Subject: Safety wire twisting pliers

Hello,

We supply tools to aircraft maintenance shops and race teams. Their mechanics secure bolts and nuts with twisted stainless locking wire, often a hundred joints in a shift. We want pliers that grip both strands, stay clamped when the hand lets go, spin to twist the wire when the tail end is pulled, and run home by themselves. One more squeeze should free them. They also trim the tail. Clockwise twist is enough. We expect to sell 8,000 a year.

They must hold wire from 0.5 to 1.5 mm and cut 1 mm stainless. Clamping the thickest wire should take no more than 120 N at the handle ends. For cutting we want at least 12:1 leverage from the handle ends, all along the cutter.

They work between bolt heads, so the tip should be no more than 5 mm wide, and the head no more than 22 mm wide and 13 mm thick. At rest the tool must fit a 300 mm drawer. The handles, closed and empty, should be within 50 mm across for a gloved hand, and whatever the fingers pull within 30 mm. Mass: 450 g at most.

One pull of no more than 100 mm should give at least two and a half turns. People yank these tools, so a short 400 N pull must do no damage, nor a hard 200 N squeeze on the grips. Nothing may drop off into an engine bay.

The tools live among oil, grease and cleaning solvent.

We are a hand-tool maker with machining, press work, welding and heat treatment in house, and regular suppliers of castings, forgings, sintered parts, mouldings, springs, plating and fasteners.

Regards,
Product manager, hand tools

## Design

**What the work asks**

The tool has three load cases: a 200 N squeeze, centred about 140 mm behind the joint; a yank on the tail, which we take as 445 N to clear the 400 N asked; and the locked state, in which the clamp must stay loaded on any wire from 0.5 to 1.5 mm.

**Design decisions**

1. **The twisting unit lies between the handles.** Put behind them, its 172.5 mm tube would make the tool more than 400 mm long. Between them, the tool is 269.5 mm at rest and 359.5 mm drawn out. The tube is fixed to one handle only, the carrier's. Links to both would keep it centred, but add pins that can work loose. The arms lean 1° from the tube's axis to make room for the latch.

2. **A steep spiral turns the pull into twist.** The user holds the knob from turning, and a ribbed guide in the tube follows the rod's grooves. A 30 mm lead gives 90 / 30 = 3 turns. A 15 mm lead would give six, but needs twice the pull for the same torque on the wire. Two balls in a groove would carry the torque at points and need hard tracks. Nine ribs, 25.5 mm long, spread it, so the guide can be acetal on greased steel. A bronze guide would need nine helical ribs cut inside a 4 mm bore; a mould forms them round a screwed core.

3. **A light spring brings the rod home.** The lead angle is 62°, far from self-locking. The spring's rate is about 0.073 N/mm, so it pushes 25 × 0.073 = 1.8 N at home and 115 × 0.073 = 8.4 N drawn. A 33 mm sleeve on the rod stop meets the guide while the spring, 18 mm when solid, still has room.

4. **Springy handles and a hook hold the clamp.** A 1.5 mm wire at the rearmost teeth holds the handles about 7 mm further open at the latch than empty jaws do. A toggle with one closed position would need resetting for each wire. Here the handles bend until the lip of a hook on one arm is through a slot in the bracket. The thumb draws a slide 4 mm, and its plate covers the hook's lip. The plate's end is kinked 8° behind a lip raked 12°, so the load holds it in. Another squeeze unloads the lip, and a spring of 2.8 to 3.8 N throws the slide clear.

5. **Both arms are forged 42CrMo4.** At the neck, 200 N × 120 mm on a section modulus of 47 mm³ gives about 510 MPa. Mild steel would bend; this steel, quenched and tempered, yields at 750 MPa or more. Arms milled from plate would need the tapering nose and rounded grips cut from solid. The mass limit leaves room for solid steel handles, 5.9 × 9.4 mm.

6. **A round half-lap keeps the head small.** Each arm has a disc of 9.2 mm radius in half of the 11.5 mm thickness. The 6.92 mm rivet sees its worst load when the back of the cutter bites: 200 × (142.5 / 10.8 + 1) = 2,840 N over 37.6 mm², or 75 MPa. Heel and shoulder stop the opening at 54°.

7. **Teeth in front, cutter behind.** Ten blunt cross teeth on each jaw hold the strands near the tip. The gripping faces stand 0.16 mm apart when the cutting edges meet, so the edges close fully and 0.5 mm wire is still gripped. The cutter runs from 10.8 to 15.7 mm ahead of the pivot, behind the window that lets the strands out sideways.

**How each piece is made, at 8,000 a year**

- Arms: drop forged in mirror-image dies with 5° of draft, tempered, milled at joint, jaws and seats; jaws induction hardened after welding, then ground.
- Rivet: cold headed from 23MnB4, left soft so that its tail can be spun.
- Hook: blanked from 1.5 mm S355, which welds readily; nose ground.
- Bracket: one blank of 1.2 mm DC01, whose ductility allows 0.6 mm bend radii.
- Tube: turned and bored S235 with a 1 mm wall; nose swaged.
- Lock slide: stamped from 1 mm stainless 304, tumbled and polished for the thumb.
- Spiral rod: 6 mm 42CrMo4 bar, turned, milled and hobbed. The hob needs a run-out neck.
- Rod stop: turned from free-cutting steel.
- Guide: moulded, with a flat for the gate.
- Knob: turned, knurled and broached aluminium.
- Bought to standard: M4 washer and M4 locking nut. Both springs are wound to our sizes.

**Order of assembly**

1. Braze the tube into the bracket; brazing leaves the bore round.
2. Weld the bracket to the carrier arm and the hook to the other arm, both preheated. Temper, harden the jaws, grind, blacken and oil.
3. Fit the latch spring. Pass the slide over the tube's narrow nose and back into the bracket, then punch in the stop tab that keeps it captive.
4. Lay the arms together and spin the rivet until they swing without shake.
5. Grease the rod, run on the guide, add the spring and screw on the stop with thread lock.
6. Push this group into the tube, roll the rim over the guide and stake two flutes into its grooves.
7. Fit knob, washer and nut, tightened to 1.5 Nm.

**Against the brief**

| Target | Verdict |
|---|---|
| Hold 0.5 to 1.5 mm wire | To be tested |
| Lock within 120 N | To be tested; estimate 100 N with 1.5 mm wire |
| One more squeeze frees it | To be tested with 1.5 mm wire, dry and oily |
| Cut 1 mm stainless | To be tested |
| Leverage 12:1 all along the cutter | Met as drawn: 17.5:1 at the back, 12.1:1 at the front. The front has only 189.5 / 12 − 15.7 = 0.09 mm to spare, so the tolerances on window and handle length must keep it |
| Tip 5 mm; head 22 × 13 mm | Met: 3.8 mm; 19.6 × 11.5 mm |
| 300 mm at rest | Met: 269.5 mm |
| Handles 50 mm; pull piece 30 mm | Met: 45 mm; 26.5 mm |
| 450 g | Estimate 320 g; to be weighed |
| 2.5 turns in 100 mm | Met: 3 in 90 mm, clockwise seen from the knob, as the spiral is right-handed |
| Runs home by itself | To be tested with stiff grease |
| 400 N pull | Met by calculation for a straight 445 N pull; a slanting one bends the drawn rod where it leaves the guide, and that stress is to be worked out, then tested. The guide is the weakest piece: about 42 MPa at its flutes if the tool is held fast, against a yield near 65 MPa |
| 200 N squeeze | Met at the handle neck for single squeezes: 510 MPa against 750 MPa. With empty jaws the hook lands on the bracket's box, which is to be tested |
| Nothing drops off | Met in the layout: slide captive, stop thread-locked, nut self-locking. The thread lock is to be tested in solvent |
| Oil and solvent | To be tested; blackened steel needs re-oiling |

The cutter can only start ahead of the 9.2 mm joint, and a 10 mm edge would put its front 20.9 mm from the pivot, where the leverage is only 189.5 / 20.9 = 9:1. So the window reaches back until the cutter's front lies 15.7 mm from the pivot: that gives 189.5 / 15.7 = 12.1:1 there, but leaves an edge only 4.9 mm long. A twisted pair of 1 mm strands, about 2 mm across, still fits on it.

Some weak spots stay open. The slim handle neck is stressed too highly for endless full squeezes; locking the thickest wire brings it to about 100 × 167 / 47 = 355 MPa, and a life test must confirm it. Before that, the forged neck's fatigue strength is to be worked out for a hundred joints a shift; if it falls short, the neck must be thickened and the locking force worked out again. The acetal guide suits short yanks, not a lasting 445 N. The tube is not sealed, so grit can reach the grease. A wiper for the rod isn't in the model yet; we must ask the buyer whether cleaning and regreasing would do instead.

design.py (build123d, millimetres) builds the pieces and their assembly, and ends with product, the parts list, where each made piece names the folder of its shop programs. Its other words: bodies: what moves as one, the first standing still; joins: how the copies of a body hold; joints: a tree, each at 0 in the pose drawn; after: joints that move first; holds_by: the pair that keeps a setting, or hand, or load; stops: copies that meet at the end of a range; springs: their two ends; order: each copy with the way it comes from, and how far; show: about six seconds of the product at work; stands: false if it is held, hung or bolted down; set: formed after fitting; limbs: a latch, tab or flap that bends as part of its piece; yearly: how many are made in a year; spec: the ratings, loads, sizes and flows of such a product; turn: leaves its place by turning; lead: screwed in along its way.

FILE: design.py
"""Safety wire twisting pliers with spring return. X runs from the pivot to the knob, along the tube."""
from functools import cache
from math import acos, asin, atan, atan2, copysign, cos, degrees, hypot, pi, radians, sin, tan

from build123d import *


# Head: sizes of the arm whose jaw lies on +y; the other arm is its mirror image, with its disc on the other face
HEAD_T, JOINT_R, JOINT_PLAY, LAP_PLAY = 11.5, 9.2, 0.1, 0.03
JAW_FLANK = [(-39.5, 1.9), (-20, 7.4), (-5.1, 9.3)]  # tip, belly, heel
SHOULDER_X, SHOULDER_Y, SHOULDER_GAP = 4.7, 9.8, 0.3
CORNER_R = 1.3  # inside corners of the joint
WINDOW_FRONT, WINDOW_X, WINDOW_R = -28, -17.8, 2.1  # the window's back is the cutter's front, near enough to the pivot for 12:1
TEETH, TOOTH_PITCH, TOOTH_DEPTH, RAKE = 10, 1, 0.3, 10  # blunt cross teeth
BITE_GAP = 0.08  # each gripping face stands back, so that the cutting edges meet first
EDGE_END, EDGE_DROP, BACK_BEVEL = -10.8, 0.3, 30  # side cutter
RECESS_DEPTH, RECESS_R = 3, 1.5  # under the cutter's 45 degree bevel, open downward
PIVOT_D, RIVET_HEAD_D, RIVET_PLAY, HEAD_PLAY = 7, 10.5, 0.08, 0.02  # countersunk shank
SKEW = 1  # the arms' middle line leans away from the tube, to make room for the latch box

# Forging
DRAFT, FACE_STOCK, FLANK_STOCK, BITE_STOCK, FORGE_R = 5, 1, 1.4, 2, 1.5
CRANK_X, CRANK_ANGLE = -12, 9  # the parting drops along the jaw
CROWN = [(-41, 1.3, -3.5, 0), (-37, 2.8, -0.4, 0), (-32, 4.4, 2.7, 0.05), (-27, 5.8, 4.8, 0.15),
         (-22, 7, 5.8, 0.33), (-17, 7.9, 6.4, 0.55), (CRANK_X, 8.6, 6.75, 0.85)]  # x, flank, height, squareness
BOSS = [(-11, 10), (-4, 11), (6, 11), (11, 2), (20, 2), (20, -2.6), (14, -6.7), (10, -11.3), (-5.5, -11.3), (-11, -4)]
HANDLE_W, HANDLE_H, HANDLE_R, HANDLE_END = 5.9, 9.4, 2.4, 189.5
KNEE, KNEE_R, HANDLE_ANGLE = (48, 14.2), 140, 2.2
KNEE_LAG, CROTCH, NECK, NECK_R, ROOT_X = 1.5, (14, -1.1), (18, 7.2), 25, 6
ROOT_R = 3  # forged fillet all round the handle, where it leaves the joint's boss
FLAT_X, FLAT_T = 142.5, 3.7  # the hook arm's handle is thinned from here on
LEDGE_H = 1.2  # left on the flat's lower half, for the hook to lie on while it is welded

# Tube, in one piece; its wide end is turned and bored, not expanded
TUBE_X, NOSE_L, NOSE_D, NOSE_R, VENT_D = 42, 15, 5, 15, 3.5
TUBE_D, WALL, TUBE_END = 12, 1, 214.5
SWELL_X, SWELL_L, SWELL_D = 193, 4, 13
MOUTH_D, STAKE_R, STAKE_DEPTH, STAKE_L = 8.5, 1.2, 0.9, 6  # rolled rim and two staked flutes, under the knob's skirt

# Bracket
BRACKET_X, BRACKET_L, BRACKET_T, BRACKET_R = 146, 35, 1.2, 0.6
BOX_Y, BOX_W, LEG_Y, LEG_R = 14.4, 9.4, 16.5, 2
SLOT_W, SLOT_R, HOOK_SLOT = 3.3, 0.6, (158.2, 170.3)  # in the box's base
SEAT_X, SEAT_Y, SEAT_W = 157.4, 9.25, 4.2  # tab from the lower leg, brazed to the upper: spring seat, and ledge under the latch plate
PEG_D, PEG_H = 2.5, 0.7  # half sheared from that tab, inside the latch spring
TAB_X, TAB_W, TAB_Y = 150, 2, 11.8  # stop tab, punched in from the box's base when the slide is in

# Lock slide and hook
SLIDE_T, SLIDE_R, SLIDE_PLAY, LOCK_TRAVEL = 1, 1, 0.15, 4
SADDLE_X, FLAP_L, SADDLE_L, FLAP_R, WRAP, FLAP_LIP = 70.5, 24, 35.5, 2.5, 117, 2.6
GRIP_D, GRIP_PITCH, GRIP_COUNT, GRIP_ROWS = 4, 7.5, 3, [(4.8, 100), (8.6, 64)]  # first hole of a row, its angle from the strip
STRIP_W, STEP_X = 4.6, 143.5
PLATE_W, PLATE_END, PLATE_PLAY, WINDOW_W = 6, 158.2, 0.3, 2.4  # latch plate, with a window for the stop tab
KINK, KINK_L, LIP_RAKE = 8, 2.7, 12  # the plate's end dips behind the tip of the raked lip, so that the load holds it in
HOOK_X, HOOK_T, HOOK_R, LIP_L, NECK_L, PAD_L = 159.5, 1.5, 0.75, 3, 6, 12.5
LIP_Y, THROAT, LIP_H, RAMP = 14, 4.5, 3.6, 40  # the lip lies in the box; its ramp turns back a slide that is drawn too soon
BEVEL, BEVEL_LAND = 20, 0.4  # both sides of the hook's nose lead it into the slot
FLEX_X, FLEX, LOCKED = 22, 1.7, 0.92  # root of the handle's bending; its angle squeezed and locked
LATCH_SPRING = dict(wire=0.4, outer=5, active_coils=10, free_length=23.5)
LATCH_Y = 8.7  # axis of the latch spring

# Twisting unit
ROD_D, LEAD, STROKE, STARTS, MODULE = 6, 30, 90, 9, 0.5  # the spiral is hobbed like a helical pinion
GROOVE = [(0, 0.2), (0.15, 0.33), (0.5, 0.42), (1.05, 0.82)]  # height over the root, half width; the involute is drawn in straights
NECK_D, NECK_W, SHOULDER_L, RELIEF_W = 3.7, 6, 2, 1.5  # run-outs of the hob and of the threads
GUIDE_L, GUIDE_FRONT_D, GUIDE_PLAY, RIB_PLAY = 27, 9.6, 0.1, 0.1
RECESS_D, RECESS_L = 7, 1.5  # in the guide's back, for the rod's shoulder
GATE_Y = 4.7  # a flat along the guide keeps the stub of its gate clear of the tube
STOP_L, STOP_D, COLLAR_D, COLLAR_T, STOP_HOLE_L = 35, 7.5, 9.4, 2, 10
THREAD, PITCH, THREAD_L = 4, 0.7, 8  # M4 at both ends of the rod
SQUARE, SQUARE_PLAY, WASHER_T = 4, 0.12, 0.8  # the knob slips on a square of the rod
RETURN_SPRING = dict(wire=0.6, outer=9.2, active_coils=28, free_length=148)

# Knob
KNOB_X, KNOB_L, KNOB_D, RIM_R, SKIRT_D = 206, 24, 26.5, 3.7, 14
BANDS = [(0, 4.8, 18.2), (8.4, 12.6, 20)]  # knurled: from, to, diameter
KNURL_PITCH, KNURL_DEPTH, FLARE_ANGLE = 1, 0.4, 68  # straight knurls, DIN 82 RAA 1
HUB_L, SOCKET_D = 8, 13

OPENING = round(degrees(atan(-JAW_FLANK[2][0] / JAW_FLANK[2][1]) + atan(SHOULDER_X / SHOULDER_Y)), 1)  # heel meets shoulder
HELIX = degrees(asin(pi * MODULE * STARTS / LEAD))
ROOT_D = ROD_D - 4.5 * MODULE
GUIDE_X = TUBE_END - WALL - GUIDE_L
ROD_X = GUIDE_X - STROKE  # the rod's front shoulder
ROD_L = TUBE_END - ROD_X  # to its rear shoulder, which bears the knob
SPIRAL_L = ROD_L - SHOULDER_L - NECK_W
STOP_X = ROD_X - STOP_L
SADDLE_R = TUBE_D / 2 + SLIDE_PLAY
PLATE_Y = BOX_Y - BRACKET_T - PLATE_PLAY  # outer face of the latch plate
FLAP_ANGLE = WRAP + degrees(atan(FLAP_LIP / (SADDLE_R + SLIDE_T / 2)))
TAPER_ANGLE = FLAP_ANGLE - degrees(atan(STRIP_W / (2 * SADDLE_R + SLIDE_T)))  # spanned by a flap's slanted rear edge
FLARE_X = STEP_X - SADDLE_X - 2 * PLATE_W  # the strip widens to the plate from here
RETURN_FITTED = GUIDE_X - STOP_X - COLLAR_T
LATCH_FITTED = SEAT_X - STEP_X - SLIDE_T


def handle_y(x, off=0):
    """Distance of the straight part of a handle from the middle line; off is measured outward."""
    return KNEE[1] + (x - KNEE[0]) * tan(radians(HANDLE_ANGLE)) + off


def parting(x):
    return min(x - CRANK_X, 0) * tan(radians(CRANK_ANGLE))


def jaw_section(x, flank, top, square):
    """The forged jaw across X: four quarters about the parting, of which the crown runs from round (0) to square (1)."""
    mid, lean, edges = parting(x), tan(radians(DRAFT + 0.5)), []
    for wide, high, full in ((flank + FLANK_STOCK, top, square), (-BITE_STOCK, top, 0.5),
                             (-BITE_STOCK, -HEAD_T / 2 - FACE_STOCK, 0.7), (flank + FLANK_STOCK, -HEAD_T / 2 - FACE_STOCK, 1)):
        a, b, c = (v + (1 - v) * full * 0.95 for v in (0.31, 0.63, 0.88))
        poles = [(x, copysign(u * (abs(wide) - lean * v * abs(high - mid)), wide), mid + v * (high - mid))
                 for u, v in ((1, 0), (1, a), (c, b), (b, c), (a, 1), (0, 1))]
        edges.append(Edge.make_bezier(*poles[::-1 if len(edges) % 2 else 1]))
    return Face(Wire(edges))


def drafted(outline, height, radius):
    """The upper half of a forged body: draft from the parting, with rounded edges."""
    with BuildPart() as body:
        extrude(outline, amount=height / 2, dir=(0, 0, 1))
        draft(body.faces().sort_by(Axis.Z)[1:-1], Plane.XY, DRAFT)
        fillet(body.edges().group_by(Axis.Z)[-1], radius)
    return body.part


@cache
def forging():
    """Jaw, joint boss and handle as they leave the dies."""
    half, end = HANDLE_W / 2, HANDLE_W / 2 - 0.2
    with BuildSketch() as boss:
        Polygon(*BOSS[::-1], align=None)
        fillet(boss.vertices(), FORGE_R + 0.7)
    with BuildSketch() as handle:
        corners = [((ROOT_X, CROTCH[1]), end), ((ROOT_X, NECK[1]), end), (NECK, NECK_R),
                   *[((x, handle_y(x, off)), r) for x, off, r in ((KNEE[0] - KNEE_LAG, half, KNEE_R), (HANDLE_END, half, end),
                                                                  (HANDLE_END, -half, end), (KNEE[0] + KNEE_LAG, -half, KNEE_R))],
                   (CROTCH, end)]
        with BuildLine():
            FilletPolyline(*[(x, -y) for (x, y), _ in corners], radius=[r for _, r in corners], close=True)
        make_face()
    sections = [jaw_section(*row) for row in CROWN]
    with BuildPart() as blank:
        add(drafted(boss.face(), HEAD_T + 2 * FACE_STOCK, FORGE_R))
        add(drafted(handle.face(), HANDLE_H, HANDLE_R))
        fillet(blank.edges(Select.NEW).filter_by_position(Axis.Z, 0.1, HEAD_T), ROOT_R)
        mirror(about=Plane.XY)
        loft(sections)
        extrude(sections[-1], amount=5, dir=(1, 0, 0))
    return blank.part


def cheeks():
    """Plan of jaw and shoulder, with the lap's circle not yet cut; behind the shoulder it leaves the handle as forged."""
    tip, _, heel = JAW_FLANK
    with BuildSketch() as plan:
        with BuildLine():
            ThreePointArc(*JAW_FLANK)
            Polyline(heel, Vector(heel) / 2, (heel[0] / 2, 0), (WINDOW_X + WINDOW_R, 0))
            CenterArc((WINDOW_X, 0), WINDOW_R, 0, 90)
            TangentArc((WINDOW_X, WINDOW_R), (WINDOW_FRONT, BITE_GAP), tangent=(-1, 0))
            Polyline((WINDOW_FRONT, BITE_GAP), (tip[0], BITE_GAP), tip)
        make_face()
        Polygon((SHOULDER_X / 2, -SHOULDER_GAP), (SHOULDER_X / 2, -SHOULDER_Y / 2), (SHOULDER_X, -SHOULDER_Y), (CROTCH[0], -SHOULDER_Y),
                (KNEE[0], -30), (HANDLE_END + 1, -30), (HANDLE_END + 1, -SHOULDER_GAP), align=None)
    return plan.sketch


@cache
def lap_plan():
    """What stands at full thickness: jaw and shoulder, clear of the other arm's disc."""
    with BuildSketch() as plan:
        add(cheeks())
        Circle(JOINT_R + JOINT_PLAY, mode=Mode.SUBTRACT)
        fillet(plan.vertices().sort_by_distance((0, 0))[:4], CORNER_R)
    return plan.sketch


@cache
def disc_plan():
    """The half of the thickness in which the disc joins jaw and shoulder."""
    with BuildSketch() as plan:
        add(cheeks())
        Circle(JOINT_R)
        fillet(plan.vertices().sort_by_distance((0, 0))[:4], CORNER_R)
    return plan.sketch


def tooth_xs(hand):
    """The grooves of one jaw face the ridges of the other."""
    return [JAW_FLANK[0][0] + (k + 1 + hand / 4) * TOOTH_PITCH for k in range(TEETH)]


def make_arm(hand):
    """hand 1: jaw on +y, disc below. hand -1: jaw on +y, disc above, to be mirrored afterwards."""
    top, edge_z = HEAD_T / 2, HEAD_T / 2 - EDGE_DROP
    with BuildPart() as envelope:
        extrude(lap_plan(), amount=top, dir=(0, 0, 1), both=True)
        extrude(Pos(Z=-hand * LAP_PLAY / 2) * disc_plan(), amount=top - LAP_PLAY / 2, dir=(0, 0, -hand))
    with BuildPart() as arm:
        add(forging())
        add(envelope.part, mode=Mode.INTERSECT)
        with Locations(Plane.XY.offset(-hand * top) * Rot(90 + 90 * hand, 0, 0)):
            CounterSinkHole(PIVOT_D / 2, RIVET_HEAD_D / 2, HEAD_T, 90)
        with BuildSketch():
            with Locations(*[(x, BITE_GAP + TOOTH_DEPTH) for x in tooth_xs(hand)]):
                Rectangle(TOOTH_PITCH, TOOTH_PITCH, 45 - RAKE, align=Align.MAX)
        extrude(amount=HEAD_T, both=True, mode=Mode.SUBTRACT)
        with BuildSketch(Plane.YZ.offset(WINDOW_X)) as recess:
            Polygon((-1, edge_z + 1), (-1, -HEAD_T), (RECESS_DEPTH, -HEAD_T), (RECESS_DEPTH, edge_z - RECESS_DEPTH), align=None)
            fillet(recess.vertices().group_by(Axis.X)[-1].sort_by(Axis.Y)[-1], RECESS_R)
            Polygon((0, edge_z), (EDGE_DROP / tan(radians(BACK_BEVEL)), top), (0, top), align=None)
        extrude(amount=EDGE_END - WINDOW_X, mode=Mode.SUBTRACT)
    return arm.part


def rebate_plan():
    """Seat of a leg of the bracket on the carrier handle, square to the tube."""
    with BuildSketch() as plan:
        with Locations(Rot(Z=-SKEW) * Pos(BRACKET_X + BRACKET_L / 2, -LEG_Y / 2)):
            RectangleRounded(BRACKET_L + 0.2, LEG_Y + 0.2, LEG_R + 0.1)
    return plan.sketch


def flat_plan(ledge=False):
    """What is milled off the inner side of the hook arm's handle; the lower half keeps a ledge along the hook's foot."""
    back, flat = HOOK_X + LIP_L + NECK_L, HANDLE_W / 2 - FLAT_T
    bump = [(back - PAD_L - LEDGE_H, 0), (back - PAD_L, LEDGE_H), (back, LEDGE_H), (back + LEDGE_H, 0)]
    side = [(FLAT_X, 6), (FLAT_X, 0), *bump * ledge, (HANDLE_END + 5, 0), (HANDLE_END + 5, 6)]
    with BuildSketch() as plan:
        Polygon(*[(x, handle_y(x, flat - inward)) for x, inward in side[::-1]], align=None)
        fillet(plan.vertices(), CORNER_R)
    return plan.sketch


def make_carrier_arm():
    with BuildPart() as arm:
        add(make_arm(1))
        for side in (1, -1):
            extrude(Pos(Z=side * (BOX_W / 2 - BRACKET_T)) * rebate_plan(), amount=HANDLE_H, dir=(0, 0, side), mode=Mode.SUBTRACT)
    return arm.part


def make_hook_arm():
    with BuildPart() as arm:
        add(make_arm(-1).mirror(Plane.XZ))
        extrude(flat_plan(ledge=True), amount=HANDLE_H, both=True, mode=Mode.SUBTRACT)
        extrude(Pos(Z=-HOOK_T / 2) * flat_plan(), amount=HANDLE_H, dir=(0, 0, 1), mode=Mode.SUBTRACT)
    return arm.part


def turned(*outline):
    """A round piece from its (radius, z) outline."""
    with BuildPart() as piece:
        with BuildSketch(Plane.XZ):
            Polygon(*outline, align=None)
        revolve(axis=Axis.Z)
    return piece.part


def make_rivet():
    """Spun into the carrier arm's countersink, which leaves the shank its size, until the lap runs without shake; the hook arm turns under the head."""
    top, shank, head = HEAD_T / 2, (PIVOT_D - RIVET_PLAY) / 2, RIVET_HEAD_D / 2 - HEAD_PLAY
    sink = head - shank
    return turned((0, -top), (RIVET_HEAD_D / 2, -top), (shank, sink - top + HEAD_PLAY), (shank, top - sink), (head, top), (0, top))


def swell(off):
    """Outline of the tube's wide end, off inside its outer face."""
    return [(TUBE_D / 2 - off, SWELL_X), (SWELL_D / 2 - off, SWELL_X + SWELL_L)]


def flutes(grow):
    """The two staking punches, grown by so much."""
    with BuildPart() as punches:
        with Locations((0, 0, TUBE_END - WALL - STAKE_L)):
            with PolarLocations(SWELL_D / 2 + STAKE_R - STAKE_DEPTH, 2):
                Cylinder(STAKE_R + grow, STAKE_L + WALL, align=(Align.CENTER, Align.CENTER, Align.MIN))
                Sphere(STAKE_R + grow, rotation=(0, 0, 90))
    return punches.part


def make_tube():
    """The nose is swaged; rim and flutes close on the guide. z = 0 is the pivot."""
    base, rim = TUBE_X + NOSE_L, TUBE_END - WALL
    with BuildPart() as room:
        add(turned((0, TUBE_X), (VENT_D / 2, TUBE_X), (VENT_D / 2, TUBE_X + 1), (TUBE_D / 2 - WALL, base), *swell(WALL),
                   (SWELL_D / 2 - WALL, rim), (0, rim)))
        add(flutes(WALL), mode=Mode.SUBTRACT)
    with BuildPart() as tube:
        with BuildSketch(Plane.XZ) as outline:
            Polygon((0, TUBE_X), (NOSE_D / 2, TUBE_X), (TUBE_D / 2, base), *swell(0), (SWELL_D / 2, TUBE_END),
                    (MOUTH_D / 2, TUBE_END), (MOUTH_D / 2, rim), (0, rim), align=None)
            for z, radius in ((base, NOSE_R), (SWELL_X, NOSE_R), (SWELL_X + SWELL_L, NOSE_R), (TUBE_END, WALL)):
                fillet(outline.vertices().sort_by_distance((SWELL_D / 2, z))[0], radius)
        revolve(axis=Axis.Z)
        add([room.part, flutes(0)], mode=Mode.SUBTRACT)
    return tube.part


def folded(start, heading, runs, t):
    """Section of a bent sheet along its middle line. A run is a flat's length or a bend: (angle to the left, inside radius)."""
    with BuildSketch() as section:
        with BuildLine():
            at, way = Vector(start), Vector(1, 0).rotate(Axis.Z, heading)
            for run in runs:
                edge = JernArc(at, way, run[1] + t / 2, run[0]) if isinstance(run, tuple) else Line(at, at + way * run)
                at, way = edge @ 1, edge % 1
        trace(line_width=t)
    return section.sketch


def bracket_runs():
    """One leg, from the middle of the box's base over the tube to the handle."""
    t, r, inside, ramp = BRACKET_T, BRACKET_R, BOX_W / 2 - BRACKET_T, 1.05 * BRACKET_T
    reach = TUBE_D / 2 + r + t
    half = acos((inside + r + t) / hypot(reach, ramp)) - atan2(ramp, reach)
    foot, turn = reach * sin(half) + ramp * cos(half), degrees(half)
    return [inside - r, (90, r), BOX_Y - t - r - foot, (-turn, r), ramp, (2 * turn, TUBE_D / 2), ramp, (-turn, r), LEG_Y - foot]


def seat_runs():
    """The seat tab, from its root in the lower leg."""
    return [(-90, BRACKET_R), BOX_W - 2 * BRACKET_T - BRACKET_R - 0.05]


def tab_runs():
    """The stop tab, from its root in the box's base."""
    return [(-90, BRACKET_R), BOX_Y - BRACKET_T - BRACKET_R - TAB_Y]


def tab_length(runs):
    return (BRACKET_R + 0.38 * BRACKET_T) * pi / 2 + runs[1]


def make_bracket(tab_in=True):
    t, seat, stop = BRACKET_T, SEAT_X - BRACKET_X, TAB_X - BRACKET_X
    root, leg, base = seat + t + BRACKET_R, (t - BOX_W) / 2, BOX_Y - t / 2
    with BuildPart() as bracket:
        with BuildSketch(Plane.YZ):
            add(folded((base, 0), 90, bracket_runs(), t))
            mirror(about=Plane.XZ)
        extrude(amount=BRACKET_L)
        fillet(bracket.edges().filter_by(Axis.Z).group_by(Axis.Y)[0], LEG_R)
        with BuildSketch(Plane.XZ.offset(-BOX_Y)):
            with Locations((sum(HOOK_SLOT) / 2 - BRACKET_X, 0)):
                RectangleRounded(HOOK_SLOT[1] - HOOK_SLOT[0], SLOT_W, SLOT_R)
        extrude(amount=t, mode=Mode.SUBTRACT)
        with Locations((root, SEAT_Y, leg)):
            Box(tab_length(seat_runs()), SEAT_W, t, align=(Align.MAX, Align.CENTER, Align.CENTER), mode=Mode.SUBTRACT)
        with BuildSketch(Plane.XZ.offset(-SEAT_Y)):
            add(folded((root, leg), 180, seat_runs(), t))
        extrude(amount=SEAT_W / 2, both=True)
        for x, mode in ((seat, Mode.ADD), (seat + t, Mode.SUBTRACT)):
            with Locations((x - PEG_H / 2, SEAT_Y)):
                Cylinder(PEG_D / 2, PEG_H, rotation=(0, 90, 0), mode=mode)
        if tab_in:
            with Locations((stop, base)):
                Box(tab_length(tab_runs()), t, TAB_W, align=(Align.MIN, Align.CENTER, Align.CENTER), mode=Mode.SUBTRACT)
            with BuildSketch():
                add(folded((stop, base), 0, tab_runs(), t))
            extrude(amount=TAB_W / 2, both=True)
    return bracket.part


def saddle_runs():
    """One flap, from the middle of the strip round the tube."""
    turn = 2 * degrees(atan(STRIP_W / 2 / (SADDLE_R - SLIDE_R)))
    return [STRIP_W / 2, (turn, SLIDE_R), STRIP_W / 2, (WRAP - turn, SADDLE_R), FLAP_LIP]


def strip_runs():
    """From the saddle's front along the tube, up the step, and on as the latch plate."""
    t, r, kink = SLIDE_T, SLIDE_R, radians(KINK) * (SLIDE_R + SLIDE_T)
    return [STEP_X - SADDLE_X - r, (90, r), PLATE_Y - SADDLE_R - 2 * (t + r), (-90, r), PLATE_END - STEP_X - t - r - KINK_L - kink, (-KINK, r), KINK_L]


def latch_window():
    """Its front meets the stop tab's bend when the slide is drawn; its back rests on the tab."""
    front = TAB_X + BRACKET_R * sin(acos(1 - PLATE_PLAY / BRACKET_R)) - LOCK_TRAVEL
    return front - SADDLE_X, TAB_X + BRACKET_R + BRACKET_T - SADDLE_X

def make_lock_slide():
    t, middle, end = SLIDE_T, SADDLE_R + SLIDE_T / 2, PLATE_END - SADDLE_X
    with BuildPart() as flap:
        with BuildSketch(Plane.YZ):
            add(folded((middle, 0), 90, saddle_runs(), t))
        extrude(amount=SADDLE_L)
        for k in range(7):
            with BuildSketch(Plane.YZ.offset(FLAP_L + (SADDLE_L - FLAP_L) * k / 6)):
                with Locations(Rot(Z=FLAP_ANGLE - TAPER_ANGLE * k / 6)):
                    Polygon((4, 0), (12, 0), (12, 12), (-12, 12), (-4, 0.5), align=None)
        loft(mode=Mode.SUBTRACT)
        fillet(flap.edges().group_by(Axis.X)[0].sort_by(Axis.Y)[0], FLAP_R)
        for first, angle in GRIP_ROWS:
            with BuildSketch(Plane((first, 0, 0), (1, 0, 0), (0, cos(radians(angle)), sin(radians(angle))))):
                with GridLocations(GRIP_PITCH, 0, GRIP_COUNT, 1, align=(Align.MIN, Align.CENTER)):
                    Circle(GRIP_D / 2)
            extrude(amount=2 * middle, mode=Mode.SUBTRACT)
        mirror(about=Plane.XY)
    with BuildPart() as slide:
        with BuildSketch():
            add(folded((0, middle), 0, strip_runs(), t))
        extrude(amount=PLATE_W / 2, both=True)
        with BuildSketch(Plane.XZ):
            side = [(0, STRIP_W / 2), (FLARE_X, STRIP_W / 2), (FLARE_X + PLATE_W, PLATE_W / 2), (end, PLATE_W / 2)]
            Polygon(*[(x, -z) for x, z in side], *side[::-1], align=None)
            front, back = latch_window()
            with Locations(((front + back) / 2, 0)):
                RectangleRounded(back - front, WINDOW_W, (WINDOW_W - TAB_W) / 2, mode=Mode.SUBTRACT)
        extrude(amount=-BOX_Y, mode=Mode.INTERSECT)
        add(flap.part)
    return slide.part

def hook_corners():
    """Corners about the lip's tip, which catches; the foot lies on the handle's flat."""
    on_flat = Vector(HOOK_X, handle_y(HOOK_X, HANDLE_W / 2 - FLAT_T)).rotate(Axis.Z, SKEW) - Vector(HOOK_X, LIP_Y)
    throat, back = LIP_L + HOOK_R, LIP_L + NECK_L
    foot = [(x, on_flat.Y + (x - on_flat.X) * tan(radians(HANDLE_ANGLE + SKEW))) for x in (back, back - PAD_L)]
    x, y, _ = Vector(HOOK_R, -HOOK_R) - Vector(HOOK_R / sin(radians(RAMP - LIP_RAKE) / 2), 0).rotate(Axis.Z, -(RAMP + LIP_RAKE) / 2)
    return [(x, y), (x + (y + LIP_H) / tan(radians(RAMP)), -LIP_H), (back, -LIP_H), *foot, (back - PAD_L, THROAT), (throat, THROAT),
            (throat, y - (throat - x) * tan(radians(LIP_RAKE)))]


def make_hook():
    with BuildPart() as hook:
        with BuildSketch() as plan:
            Polygon(*hook_corners(), align=None)
            fillet(plan.vertices(), HOOK_R)
        extrude(amount=HOOK_T / 2, both=True)
        with BuildSketch(Plane.YZ):
            run = (HOOK_T - BEVEL_LAND) / 2 / tan(radians(BEVEL))
            Polygon((-LIP_H, BEVEL_LAND / 2), (run - LIP_H, HOOK_T / 2), (-LIP_H, HOOK_T / 2), align=None)
            mirror(about=Plane.XZ)
        extrude(amount=PAD_L, mode=Mode.SUBTRACT)
    return hook.part


def spiral(start, length, play=0):
    """The grooved part of the rod, right-handed, grown by play; start is measured from the rod's front shoulder."""
    flank = [(max(high, 2 * play), half - play) for high, half in GROOVE[bool(play):]]
    flank.append((2 * flank[-1][0] - flank[-2][0], 2 * flank[-1][1] - flank[-2][1]))
    with BuildSketch() as section:
        Circle(ROD_D / 2 + play)
        with PolarLocations(ROOT_D / 2, STARTS):
            Polygon(*[(high, -half) for high, half in flank], *flank[::-1], align=None, mode=Mode.SUBTRACT)
    face = section.face().rotate(Axis.Z, 360 * start / LEAD)
    return Solid.extrude_linear_with_rotation(face, (0, 0, 0), (0, 0, length), 360 * length / LEAD)


def stud():
    """Outline of a threaded end of the rod, from its shoulder outward."""
    relief = THREAD / 2 - 0.5
    return [(relief, 0), (relief, RELIEF_W), (THREAD / 2, RELIEF_W), (THREAD / 2, THREAD_L - 0.5), (relief, THREAD_L)]


def make_spiral_rod():
    """z = 0 is the front shoulder. The front stud passes between the guide's ribs."""
    square, neck = HUB_L - RELIEF_W, SPIRAL_L + NECK_W
    with BuildPart() as rod:
        add(spiral(0, SPIRAL_L))
        add(turned((0, 0), *[(r, -z) for r, z in stud()], (0, -THREAD_L)))
        add(turned((0, SPIRAL_L), (NECK_D / 2, SPIRAL_L), (NECK_D / 2, neck), (ROD_D / 2, neck), (ROD_D / 2, ROD_L), (0, ROD_L)))
        with BuildSketch(Plane.XY.offset(ROD_L)):
            RectangleRounded(SQUARE - SQUARE_PLAY, SQUARE - SQUARE_PLAY, 0.3)
        extrude(amount=square)
        add(Pos(Z=ROD_L + square) * turned((0, 0), *stud(), (0, THREAD_L)))
    return rod.part


def make_rod_stop():
    """The collar seats the spring; the sleeve meets the guide at the end of the stroke."""
    hole, core = STOP_L - STOP_HOLE_L, (THREAD - PITCH) / 2
    return turned((0, 0), (COLLAR_D / 2, 0), (COLLAR_D / 2, COLLAR_T), (STOP_D / 2, COLLAR_T), (STOP_D / 2, STOP_L - 0.2),
                  (STOP_D / 2 - 0.2, STOP_L), (THREAD / 2, STOP_L), (THREAD / 2, hole), (core, hole), (core, hole - 3 * PITCH),
                  (0, hole - 3 * PITCH - 0.6 * core))


def guide_body():
    """Its cone lies in the tube's, and the rolled rim holds it there."""
    (bore, start), (seat, _) = swell(WALL)
    cone = [(r, start + (r - bore) * SWELL_L / (seat - bore)) for r in (GUIDE_FRONT_D / 2, seat - GUIDE_PLAY / 2)]
    back = GUIDE_X + GUIDE_L
    with BuildPart() as body:
        add(turned((0, GUIDE_X), (GUIDE_FRONT_D / 2, GUIDE_X), *cone, (cone[1][0], back),
                   (RECESS_D / 2, back), (RECESS_D / 2, back - RECESS_L), (0, back - RECESS_L)))
        add(flutes(WALL), mode=Mode.SUBTRACT)
        split(bisect_by=Plane.XZ.offset(-GATE_Y))
    return Pos(Z=-GUIDE_X) * body.part


def make_guide():
    """A sleeve nut with a helical rib for each groove of the rod."""
    with BuildPart() as guide:
        add(guide_body())
        add(spiral(STROKE, GUIDE_L, RIB_PLAY), mode=Mode.SUBTRACT)
    return guide.part


def ring(outer, bore, length):
    return turned((bore / 2, 0), (outer / 2, 0), (outer / 2, length), (bore / 2, length))


def make_return_spring():
    return ring(RETURN_SPRING["outer"], RETURN_SPRING["outer"] - 2 * RETURN_SPRING["wire"], RETURN_FITTED)


def make_latch_spring():
    return ring(LATCH_SPRING["outer"], LATCH_SPRING["outer"] - 2 * LATCH_SPRING["wire"], LATCH_FITTED)


def make_washer():
    """ISO 7089, M4."""
    return ring(9, 4.3, WASHER_T)


def make_nut():
    """ISO 10511, M4."""
    with BuildPart() as nut:
        with BuildSketch():
            RegularPolygon(3.5, 6, major_radius=False)
        extrude(amount=3.2)
        Cylinder(3.2, 5, align=(Align.CENTER, Align.CENTER, Align.MIN))
        Hole(THREAD / 2)
    return nut.part


def knob_bands():
    """Outline of the two knurled bands; behind each, the knob falls just below the knurl's root."""
    (_, front_end, front_d), (rear_start, rear_end, rear_d) = BANDS
    waist, neck = (d / 2 - KNURL_DEPTH - 0.05 for d in (front_d, rear_d))
    return [(front_d / 2 - 0.5, 0), (front_d / 2, 0.5), (front_d / 2, front_end - 0.4), (waist, front_end + 0.4), (neck, rear_start - 0.5),
            (rear_d / 2, rear_start + 0.3), (rear_d / 2, rear_end - 0.5), (neck, rear_end + 0.7)]


def knob_flare():
    """The hollow curve from the rear band up to the rim."""
    way = Vector(1, 0).rotate(Axis.Z, -FLARE_ANGLE)
    end = Vector(KNOB_D / 2 - RIM_R, KNOB_L - RIM_R) + RIM_R * way
    return Edge.make_tangent_arc(end, way.rotate(Axis.Z, -90), knob_bands()[-1]).reversed()


def make_knob():
    floor, flare, pilot = TUBE_END - KNOB_X, knob_flare(), SQUARE / 2 + 0.1
    with BuildPart() as knob:
        with BuildSketch(Plane.XZ):
            with BuildLine():
                add(flare)
                rim = CenterArc((KNOB_D / 2 - RIM_R, KNOB_L - RIM_R), RIM_R, -FLARE_ANGLE, 90 + FLARE_ANGLE)
                Polyline(rim @ 1, (SOCKET_D / 2, KNOB_L), (SOCKET_D / 2, floor + HUB_L), (pilot, floor + HUB_L),
                         (pilot, floor), (SKIRT_D / 2, floor), (SKIRT_D / 2, 0), *knob_bands())
            make_face()
        revolve(axis=Axis.Z)
        Box(SQUARE, SQUARE, 2 * KNOB_L, mode=Mode.SUBTRACT)
        for start, end, d in BANDS:
            with BuildSketch(Plane.XY.offset(start - 0.7)):
                with PolarLocations(d / 2 - KNURL_DEPTH, round(pi * d / KNURL_PITCH)):
                    Polygon((0, 0), (KNURL_DEPTH, -KNURL_DEPTH), (KNURL_DEPTH, KNURL_DEPTH), align=None)
            extrude(amount=end - start + 1.4, mode=Mode.SUBTRACT)
    return knob.part


AXIS_Z = KNOB_D / 2
ARMS = Location((0, 0, AXIS_Z), (0, 0, SKEW))


def at(x, y=0):
    return Location((x, y, AXIS_Z))


def along(x, y=0):
    return at(x, y) * Rot(Y=90)


if __name__ == "__main__":
    assembly = Compound(children=[
        ARMS * make_carrier_arm(),  # Carrier arm-1
        ARMS * make_hook_arm(),  # Hook arm-1
        ARMS * make_rivet(),  # Rivet-1
        at(HOOK_X, LIP_Y) * make_hook(),  # Hook-1
        at(BRACKET_X) * make_bracket(),  # Bracket-1
        along(0) * make_tube(),  # Tube-1
        at(SADDLE_X) * make_lock_slide(),  # Lock slide-1
        along(STEP_X + SLIDE_T, LATCH_Y) * make_latch_spring(),  # Latch spring-1
        along(ROD_X) * make_spiral_rod(),  # Spiral rod-1
        along(STOP_X) * make_rod_stop(),  # Rod stop-1
        along(STOP_X + COLLAR_T) * make_return_spring(),  # Return spring-1
        along(GUIDE_X) * make_guide(),  # Guide-1
        along(KNOB_X) * make_knob(),  # Knob-1
        along(TUBE_END + HUB_L) * make_washer(),  # Washer-1
        along(TUBE_END + HUB_L + WASHER_T) * make_nut(),  # Nut-1
    ])


def thread(male, start, end):
    return {"male": male, "d": THREAD, "pitch": PITCH, "from": [0, 0, start], "to": [0, 0, end]}


BLACK, TURNS = "blackened steel", 360 * STROKE / LEAD
product = {
    "name": "Safety wire twisting pliers",
    "yearly": 8000,
    "pieces": {
        # both forgings are quenched and tempered to 38 HRC before they are milled, and tempered again after welding
        "Carrier arm": {"folder": "carrier_arm", "material": "alloy steel 42CrMo4", "finish": BLACK},
        "Hook arm": {"folder": "hook_arm", "material": "alloy steel 42CrMo4", "finish": BLACK},
        "Rivet": {"folder": "rivet", "material": "bolt steel 23MnB4", "finish": BLACK, "set": True},
        "Hook": {"folder": "hook", "material": "structural steel S355", "finish": BLACK},
        "Bracket": {"folder": "bracket", "material": "steel DC01", "finish": BLACK, "set": True},
        "Tube": {"folder": "tube", "material": "mild steel S235", "finish": BLACK, "set": True},
        "Lock slide": {"folder": "lock_slide", "material": "stainless steel 304", "finish": "polished stainless steel"},  # quarter-hard strip
        "Latch spring": {"folder": "latch_spring", "material": "spring steel", "finish": "steel"},
        "Spiral rod": {"folder": "spiral_rod", "material": "alloy steel 42CrMo4", "finish": BLACK,
                       "threads": [thread(True, -THREAD_L, -RELIEF_W), thread(True, ROD_L + HUB_L, ROD_L + HUB_L + THREAD_L - RELIEF_W)]},
        "Rod stop": {"folder": "rod_stop", "material": "free-cutting steel 11SMnPb30", "finish": BLACK,
                     "threads": [thread(False, STOP_L - STOP_HOLE_L, STOP_L)]},
        "Return spring": {"folder": "return_spring", "material": "spring steel", "finish": "steel"},
        "Guide": {"folder": "guide", "material": "acetal (POM)", "finish": "black plastic"},
        "Knob": {"folder": "knob", "material": "aluminium 6061-T6", "finish": "polished aluminium"},
        "Washer": {"bought": "ISO7089 M4"},
        "Nut": {"bought": "ISO10511 M4"},  # tightened to 1.5 Nm
    },
    "bodies": {"frame": ["Carrier arm-1"], "arm": ["Hook arm-1", "Hook-1"], "slide": ["Lock slide-1"],
               "rod": ["Spiral rod-1", "Rod stop-1", "Knob-1", "Washer-1", "Nut-1"]},
    "joins": [["Rivet-1", "Carrier arm-1", "stake"],
              ["Tube-1", "Bracket-1", "braze"],  # with copper, in the furnace, which leaves the bore round and clean
              ["Hook-1", "Hook arm-1", "weld"], ["Bracket-1", "Carrier arm-1", "weld"],  # TIG; each weldment is then tempered
              ["Guide-1", "Tube-1", "crimp"],
              ["Rod stop-1", "Spiral rod-1", "glue"]],  # screwed, with thread lock
    "joints": [
        {"name": "jaws", "type": "hinge", "on": "frame", "moves": "arm", "at": [0, 0, AXIS_Z], "axis": [0, 0, 1], "range": [0, OPENING], "holds_by": "hand"},
        {"name": "lock", "type": "slide", "on": "frame", "moves": "slide", "at": [STEP_X, 0, AXIS_Z], "axis": [1, 0, 0], "range": [0, LOCK_TRAVEL],
         "after": {"squeeze": FLEX}, "holds_by": ["Hook-1", "Lock slide-1"]},  # the sprung handles pull the lip against the plate, behind its kink
        # in use the knob is held and the pliers turn, clockwise; here the rod turns in the pliers
        {"name": "twist", "type": "screw", "on": "frame", "moves": "rod", "at": [GUIDE_X + GUIDE_L / 2, 0, AXIS_Z], "axis": [1, 0, 0], "pitch": LEAD, "range": [0, TURNS]}],
    # both handles share this bending, along their length, and a wire of 1.5 mm in the jaws adds 7 mm to it
    "limbs": [{"name": "squeeze", "of": "Hook arm-1", "box": [[FLEX_X, 0, -HEAD_T], [HANDLE_END + 1, 30, HEAD_T]],
               "at": [FLEX_X, NECK[1], 0], "axis": [0, 0, -1], "range": [0, FLEX], "with": ["Hook-1"]}],
    "stops": [{"joint": "jaws", "at": 0, "between": ["Hook arm-1", "Carrier arm-1"]},
              {"joint": "jaws", "at": OPENING, "between": ["Hook arm-1", "Carrier arm-1"]},
              {"joint": "squeeze", "at": FLEX, "between": ["Hook-1", "Bracket-1"]},
              {"joint": "lock", "at": 0, "between": ["Lock slide-1", "Bracket-1"]},
              {"joint": "lock", "at": LOCK_TRAVEL, "between": ["Lock slide-1", "Bracket-1"]},
              {"joint": "twist", "at": 0, "between": ["Knob-1", "Tube-1"]},
              {"joint": "twist", "at": TURNS, "between": ["Rod stop-1", "Guide-1"]}],
    "springs": [{"copy": "Latch spring-1", "from": ["slide", [STEP_X + SLIDE_T, LATCH_Y, AXIS_Z]], "to": ["frame", [SEAT_X, LATCH_Y, AXIS_Z]]},
                {"copy": "Return spring-1", "from": ["rod", [STOP_X + COLLAR_T, 0, AXIS_Z]], "to": ["frame", [GUIDE_X, 0, AXIS_Z]]}],
    "order": [
        {"group": "barrel", "steps": [{"put": ["Tube-1"]}, {"put": ["Bracket-1"], "from": [-1, 0, 0], "travel": 145}]},
        {"put": ["Carrier arm-1"]},
        {"put": ["@barrel"], "from": [0, 1, 0], "travel": 30},
        {"put": ["Latch spring-1"], "path": [[-15, 0, 0], [0, 15, 0]]},
        {"put": ["Lock slide-1"], "path": [[-38, 0, 0], [-11, 3, 0], [0, 20, 0]]},
        {"group": "lever", "steps": [{"put": ["Hook arm-1"]}, {"put": ["Hook-1"], "from": [0, -1, 0], "travel": 10}]},
        {"put": ["@lever"], "turn": {"at": [0, 0, AXIS_Z], "axis": [0, 0, 1], "angle": 10}, "from": [0, 0, 1], "travel": 20},
        {"put": ["Rivet-1"], "from": [0, 0, 1], "travel": 20},
        {"group": "spindle", "steps": [{"put": ["Spiral rod-1"]},  # greased
                                       {"put": ["Guide-1"], "from": [-1, 0, 0], "travel": 130, "lead": LEAD, "at": [GUIDE_X, 0, AXIS_Z]},
                                       {"put": ["Return spring-1"], "from": [-1, 0, 0], "travel": 105},
                                       {"put": ["Rod stop-1"], "from": [-1, 0, 0], "travel": 40}]},
        {"put": ["@spindle"], "from": [1, 0, 0], "travel": 155},
        {"put": ["Knob-1"], "from": [1, 0, 0], "travel": 30},
        {"put": ["Washer-1"], "from": [1, 0, 0], "travel": 12},
        {"put": ["Nut-1"], "from": [1, 0, 0], "travel": 12}],
    "show": [{"move": {"jaws": 25}, "seconds": 0.7}, {"move": {"jaws": 0}, "seconds": 0.7},
             {"move": {"squeeze": FLEX}, "seconds": 0.4}, {"move": {"lock": LOCK_TRAVEL}, "seconds": 0.4},
             {"move": {"squeeze": LOCKED}, "seconds": 0.2}, {"move": {"twist": TURNS}, "seconds": 2},
             {"move": {"twist": 0}, "seconds": 1}, {"move": {"squeeze": FLEX}, "seconds": 0.2},
             {"move": {"lock": 0}, "seconds": 0.3}, {"move": {"squeeze": 0}, "seconds": 0.3}],
    "spec": {"size": [270, None, None], "grams": 400,
             "loads": [{"on": "Knob-1", "newtons": 445, "way": [1, 0, 0]},
                       {"on": "Hook arm-1", "newtons": 200, "way": [0, -1, 0], "at": [FLAT_X, handle_y(FLAT_X, HANDLE_W), AXIS_Z]}]},
    "stands": False,
}
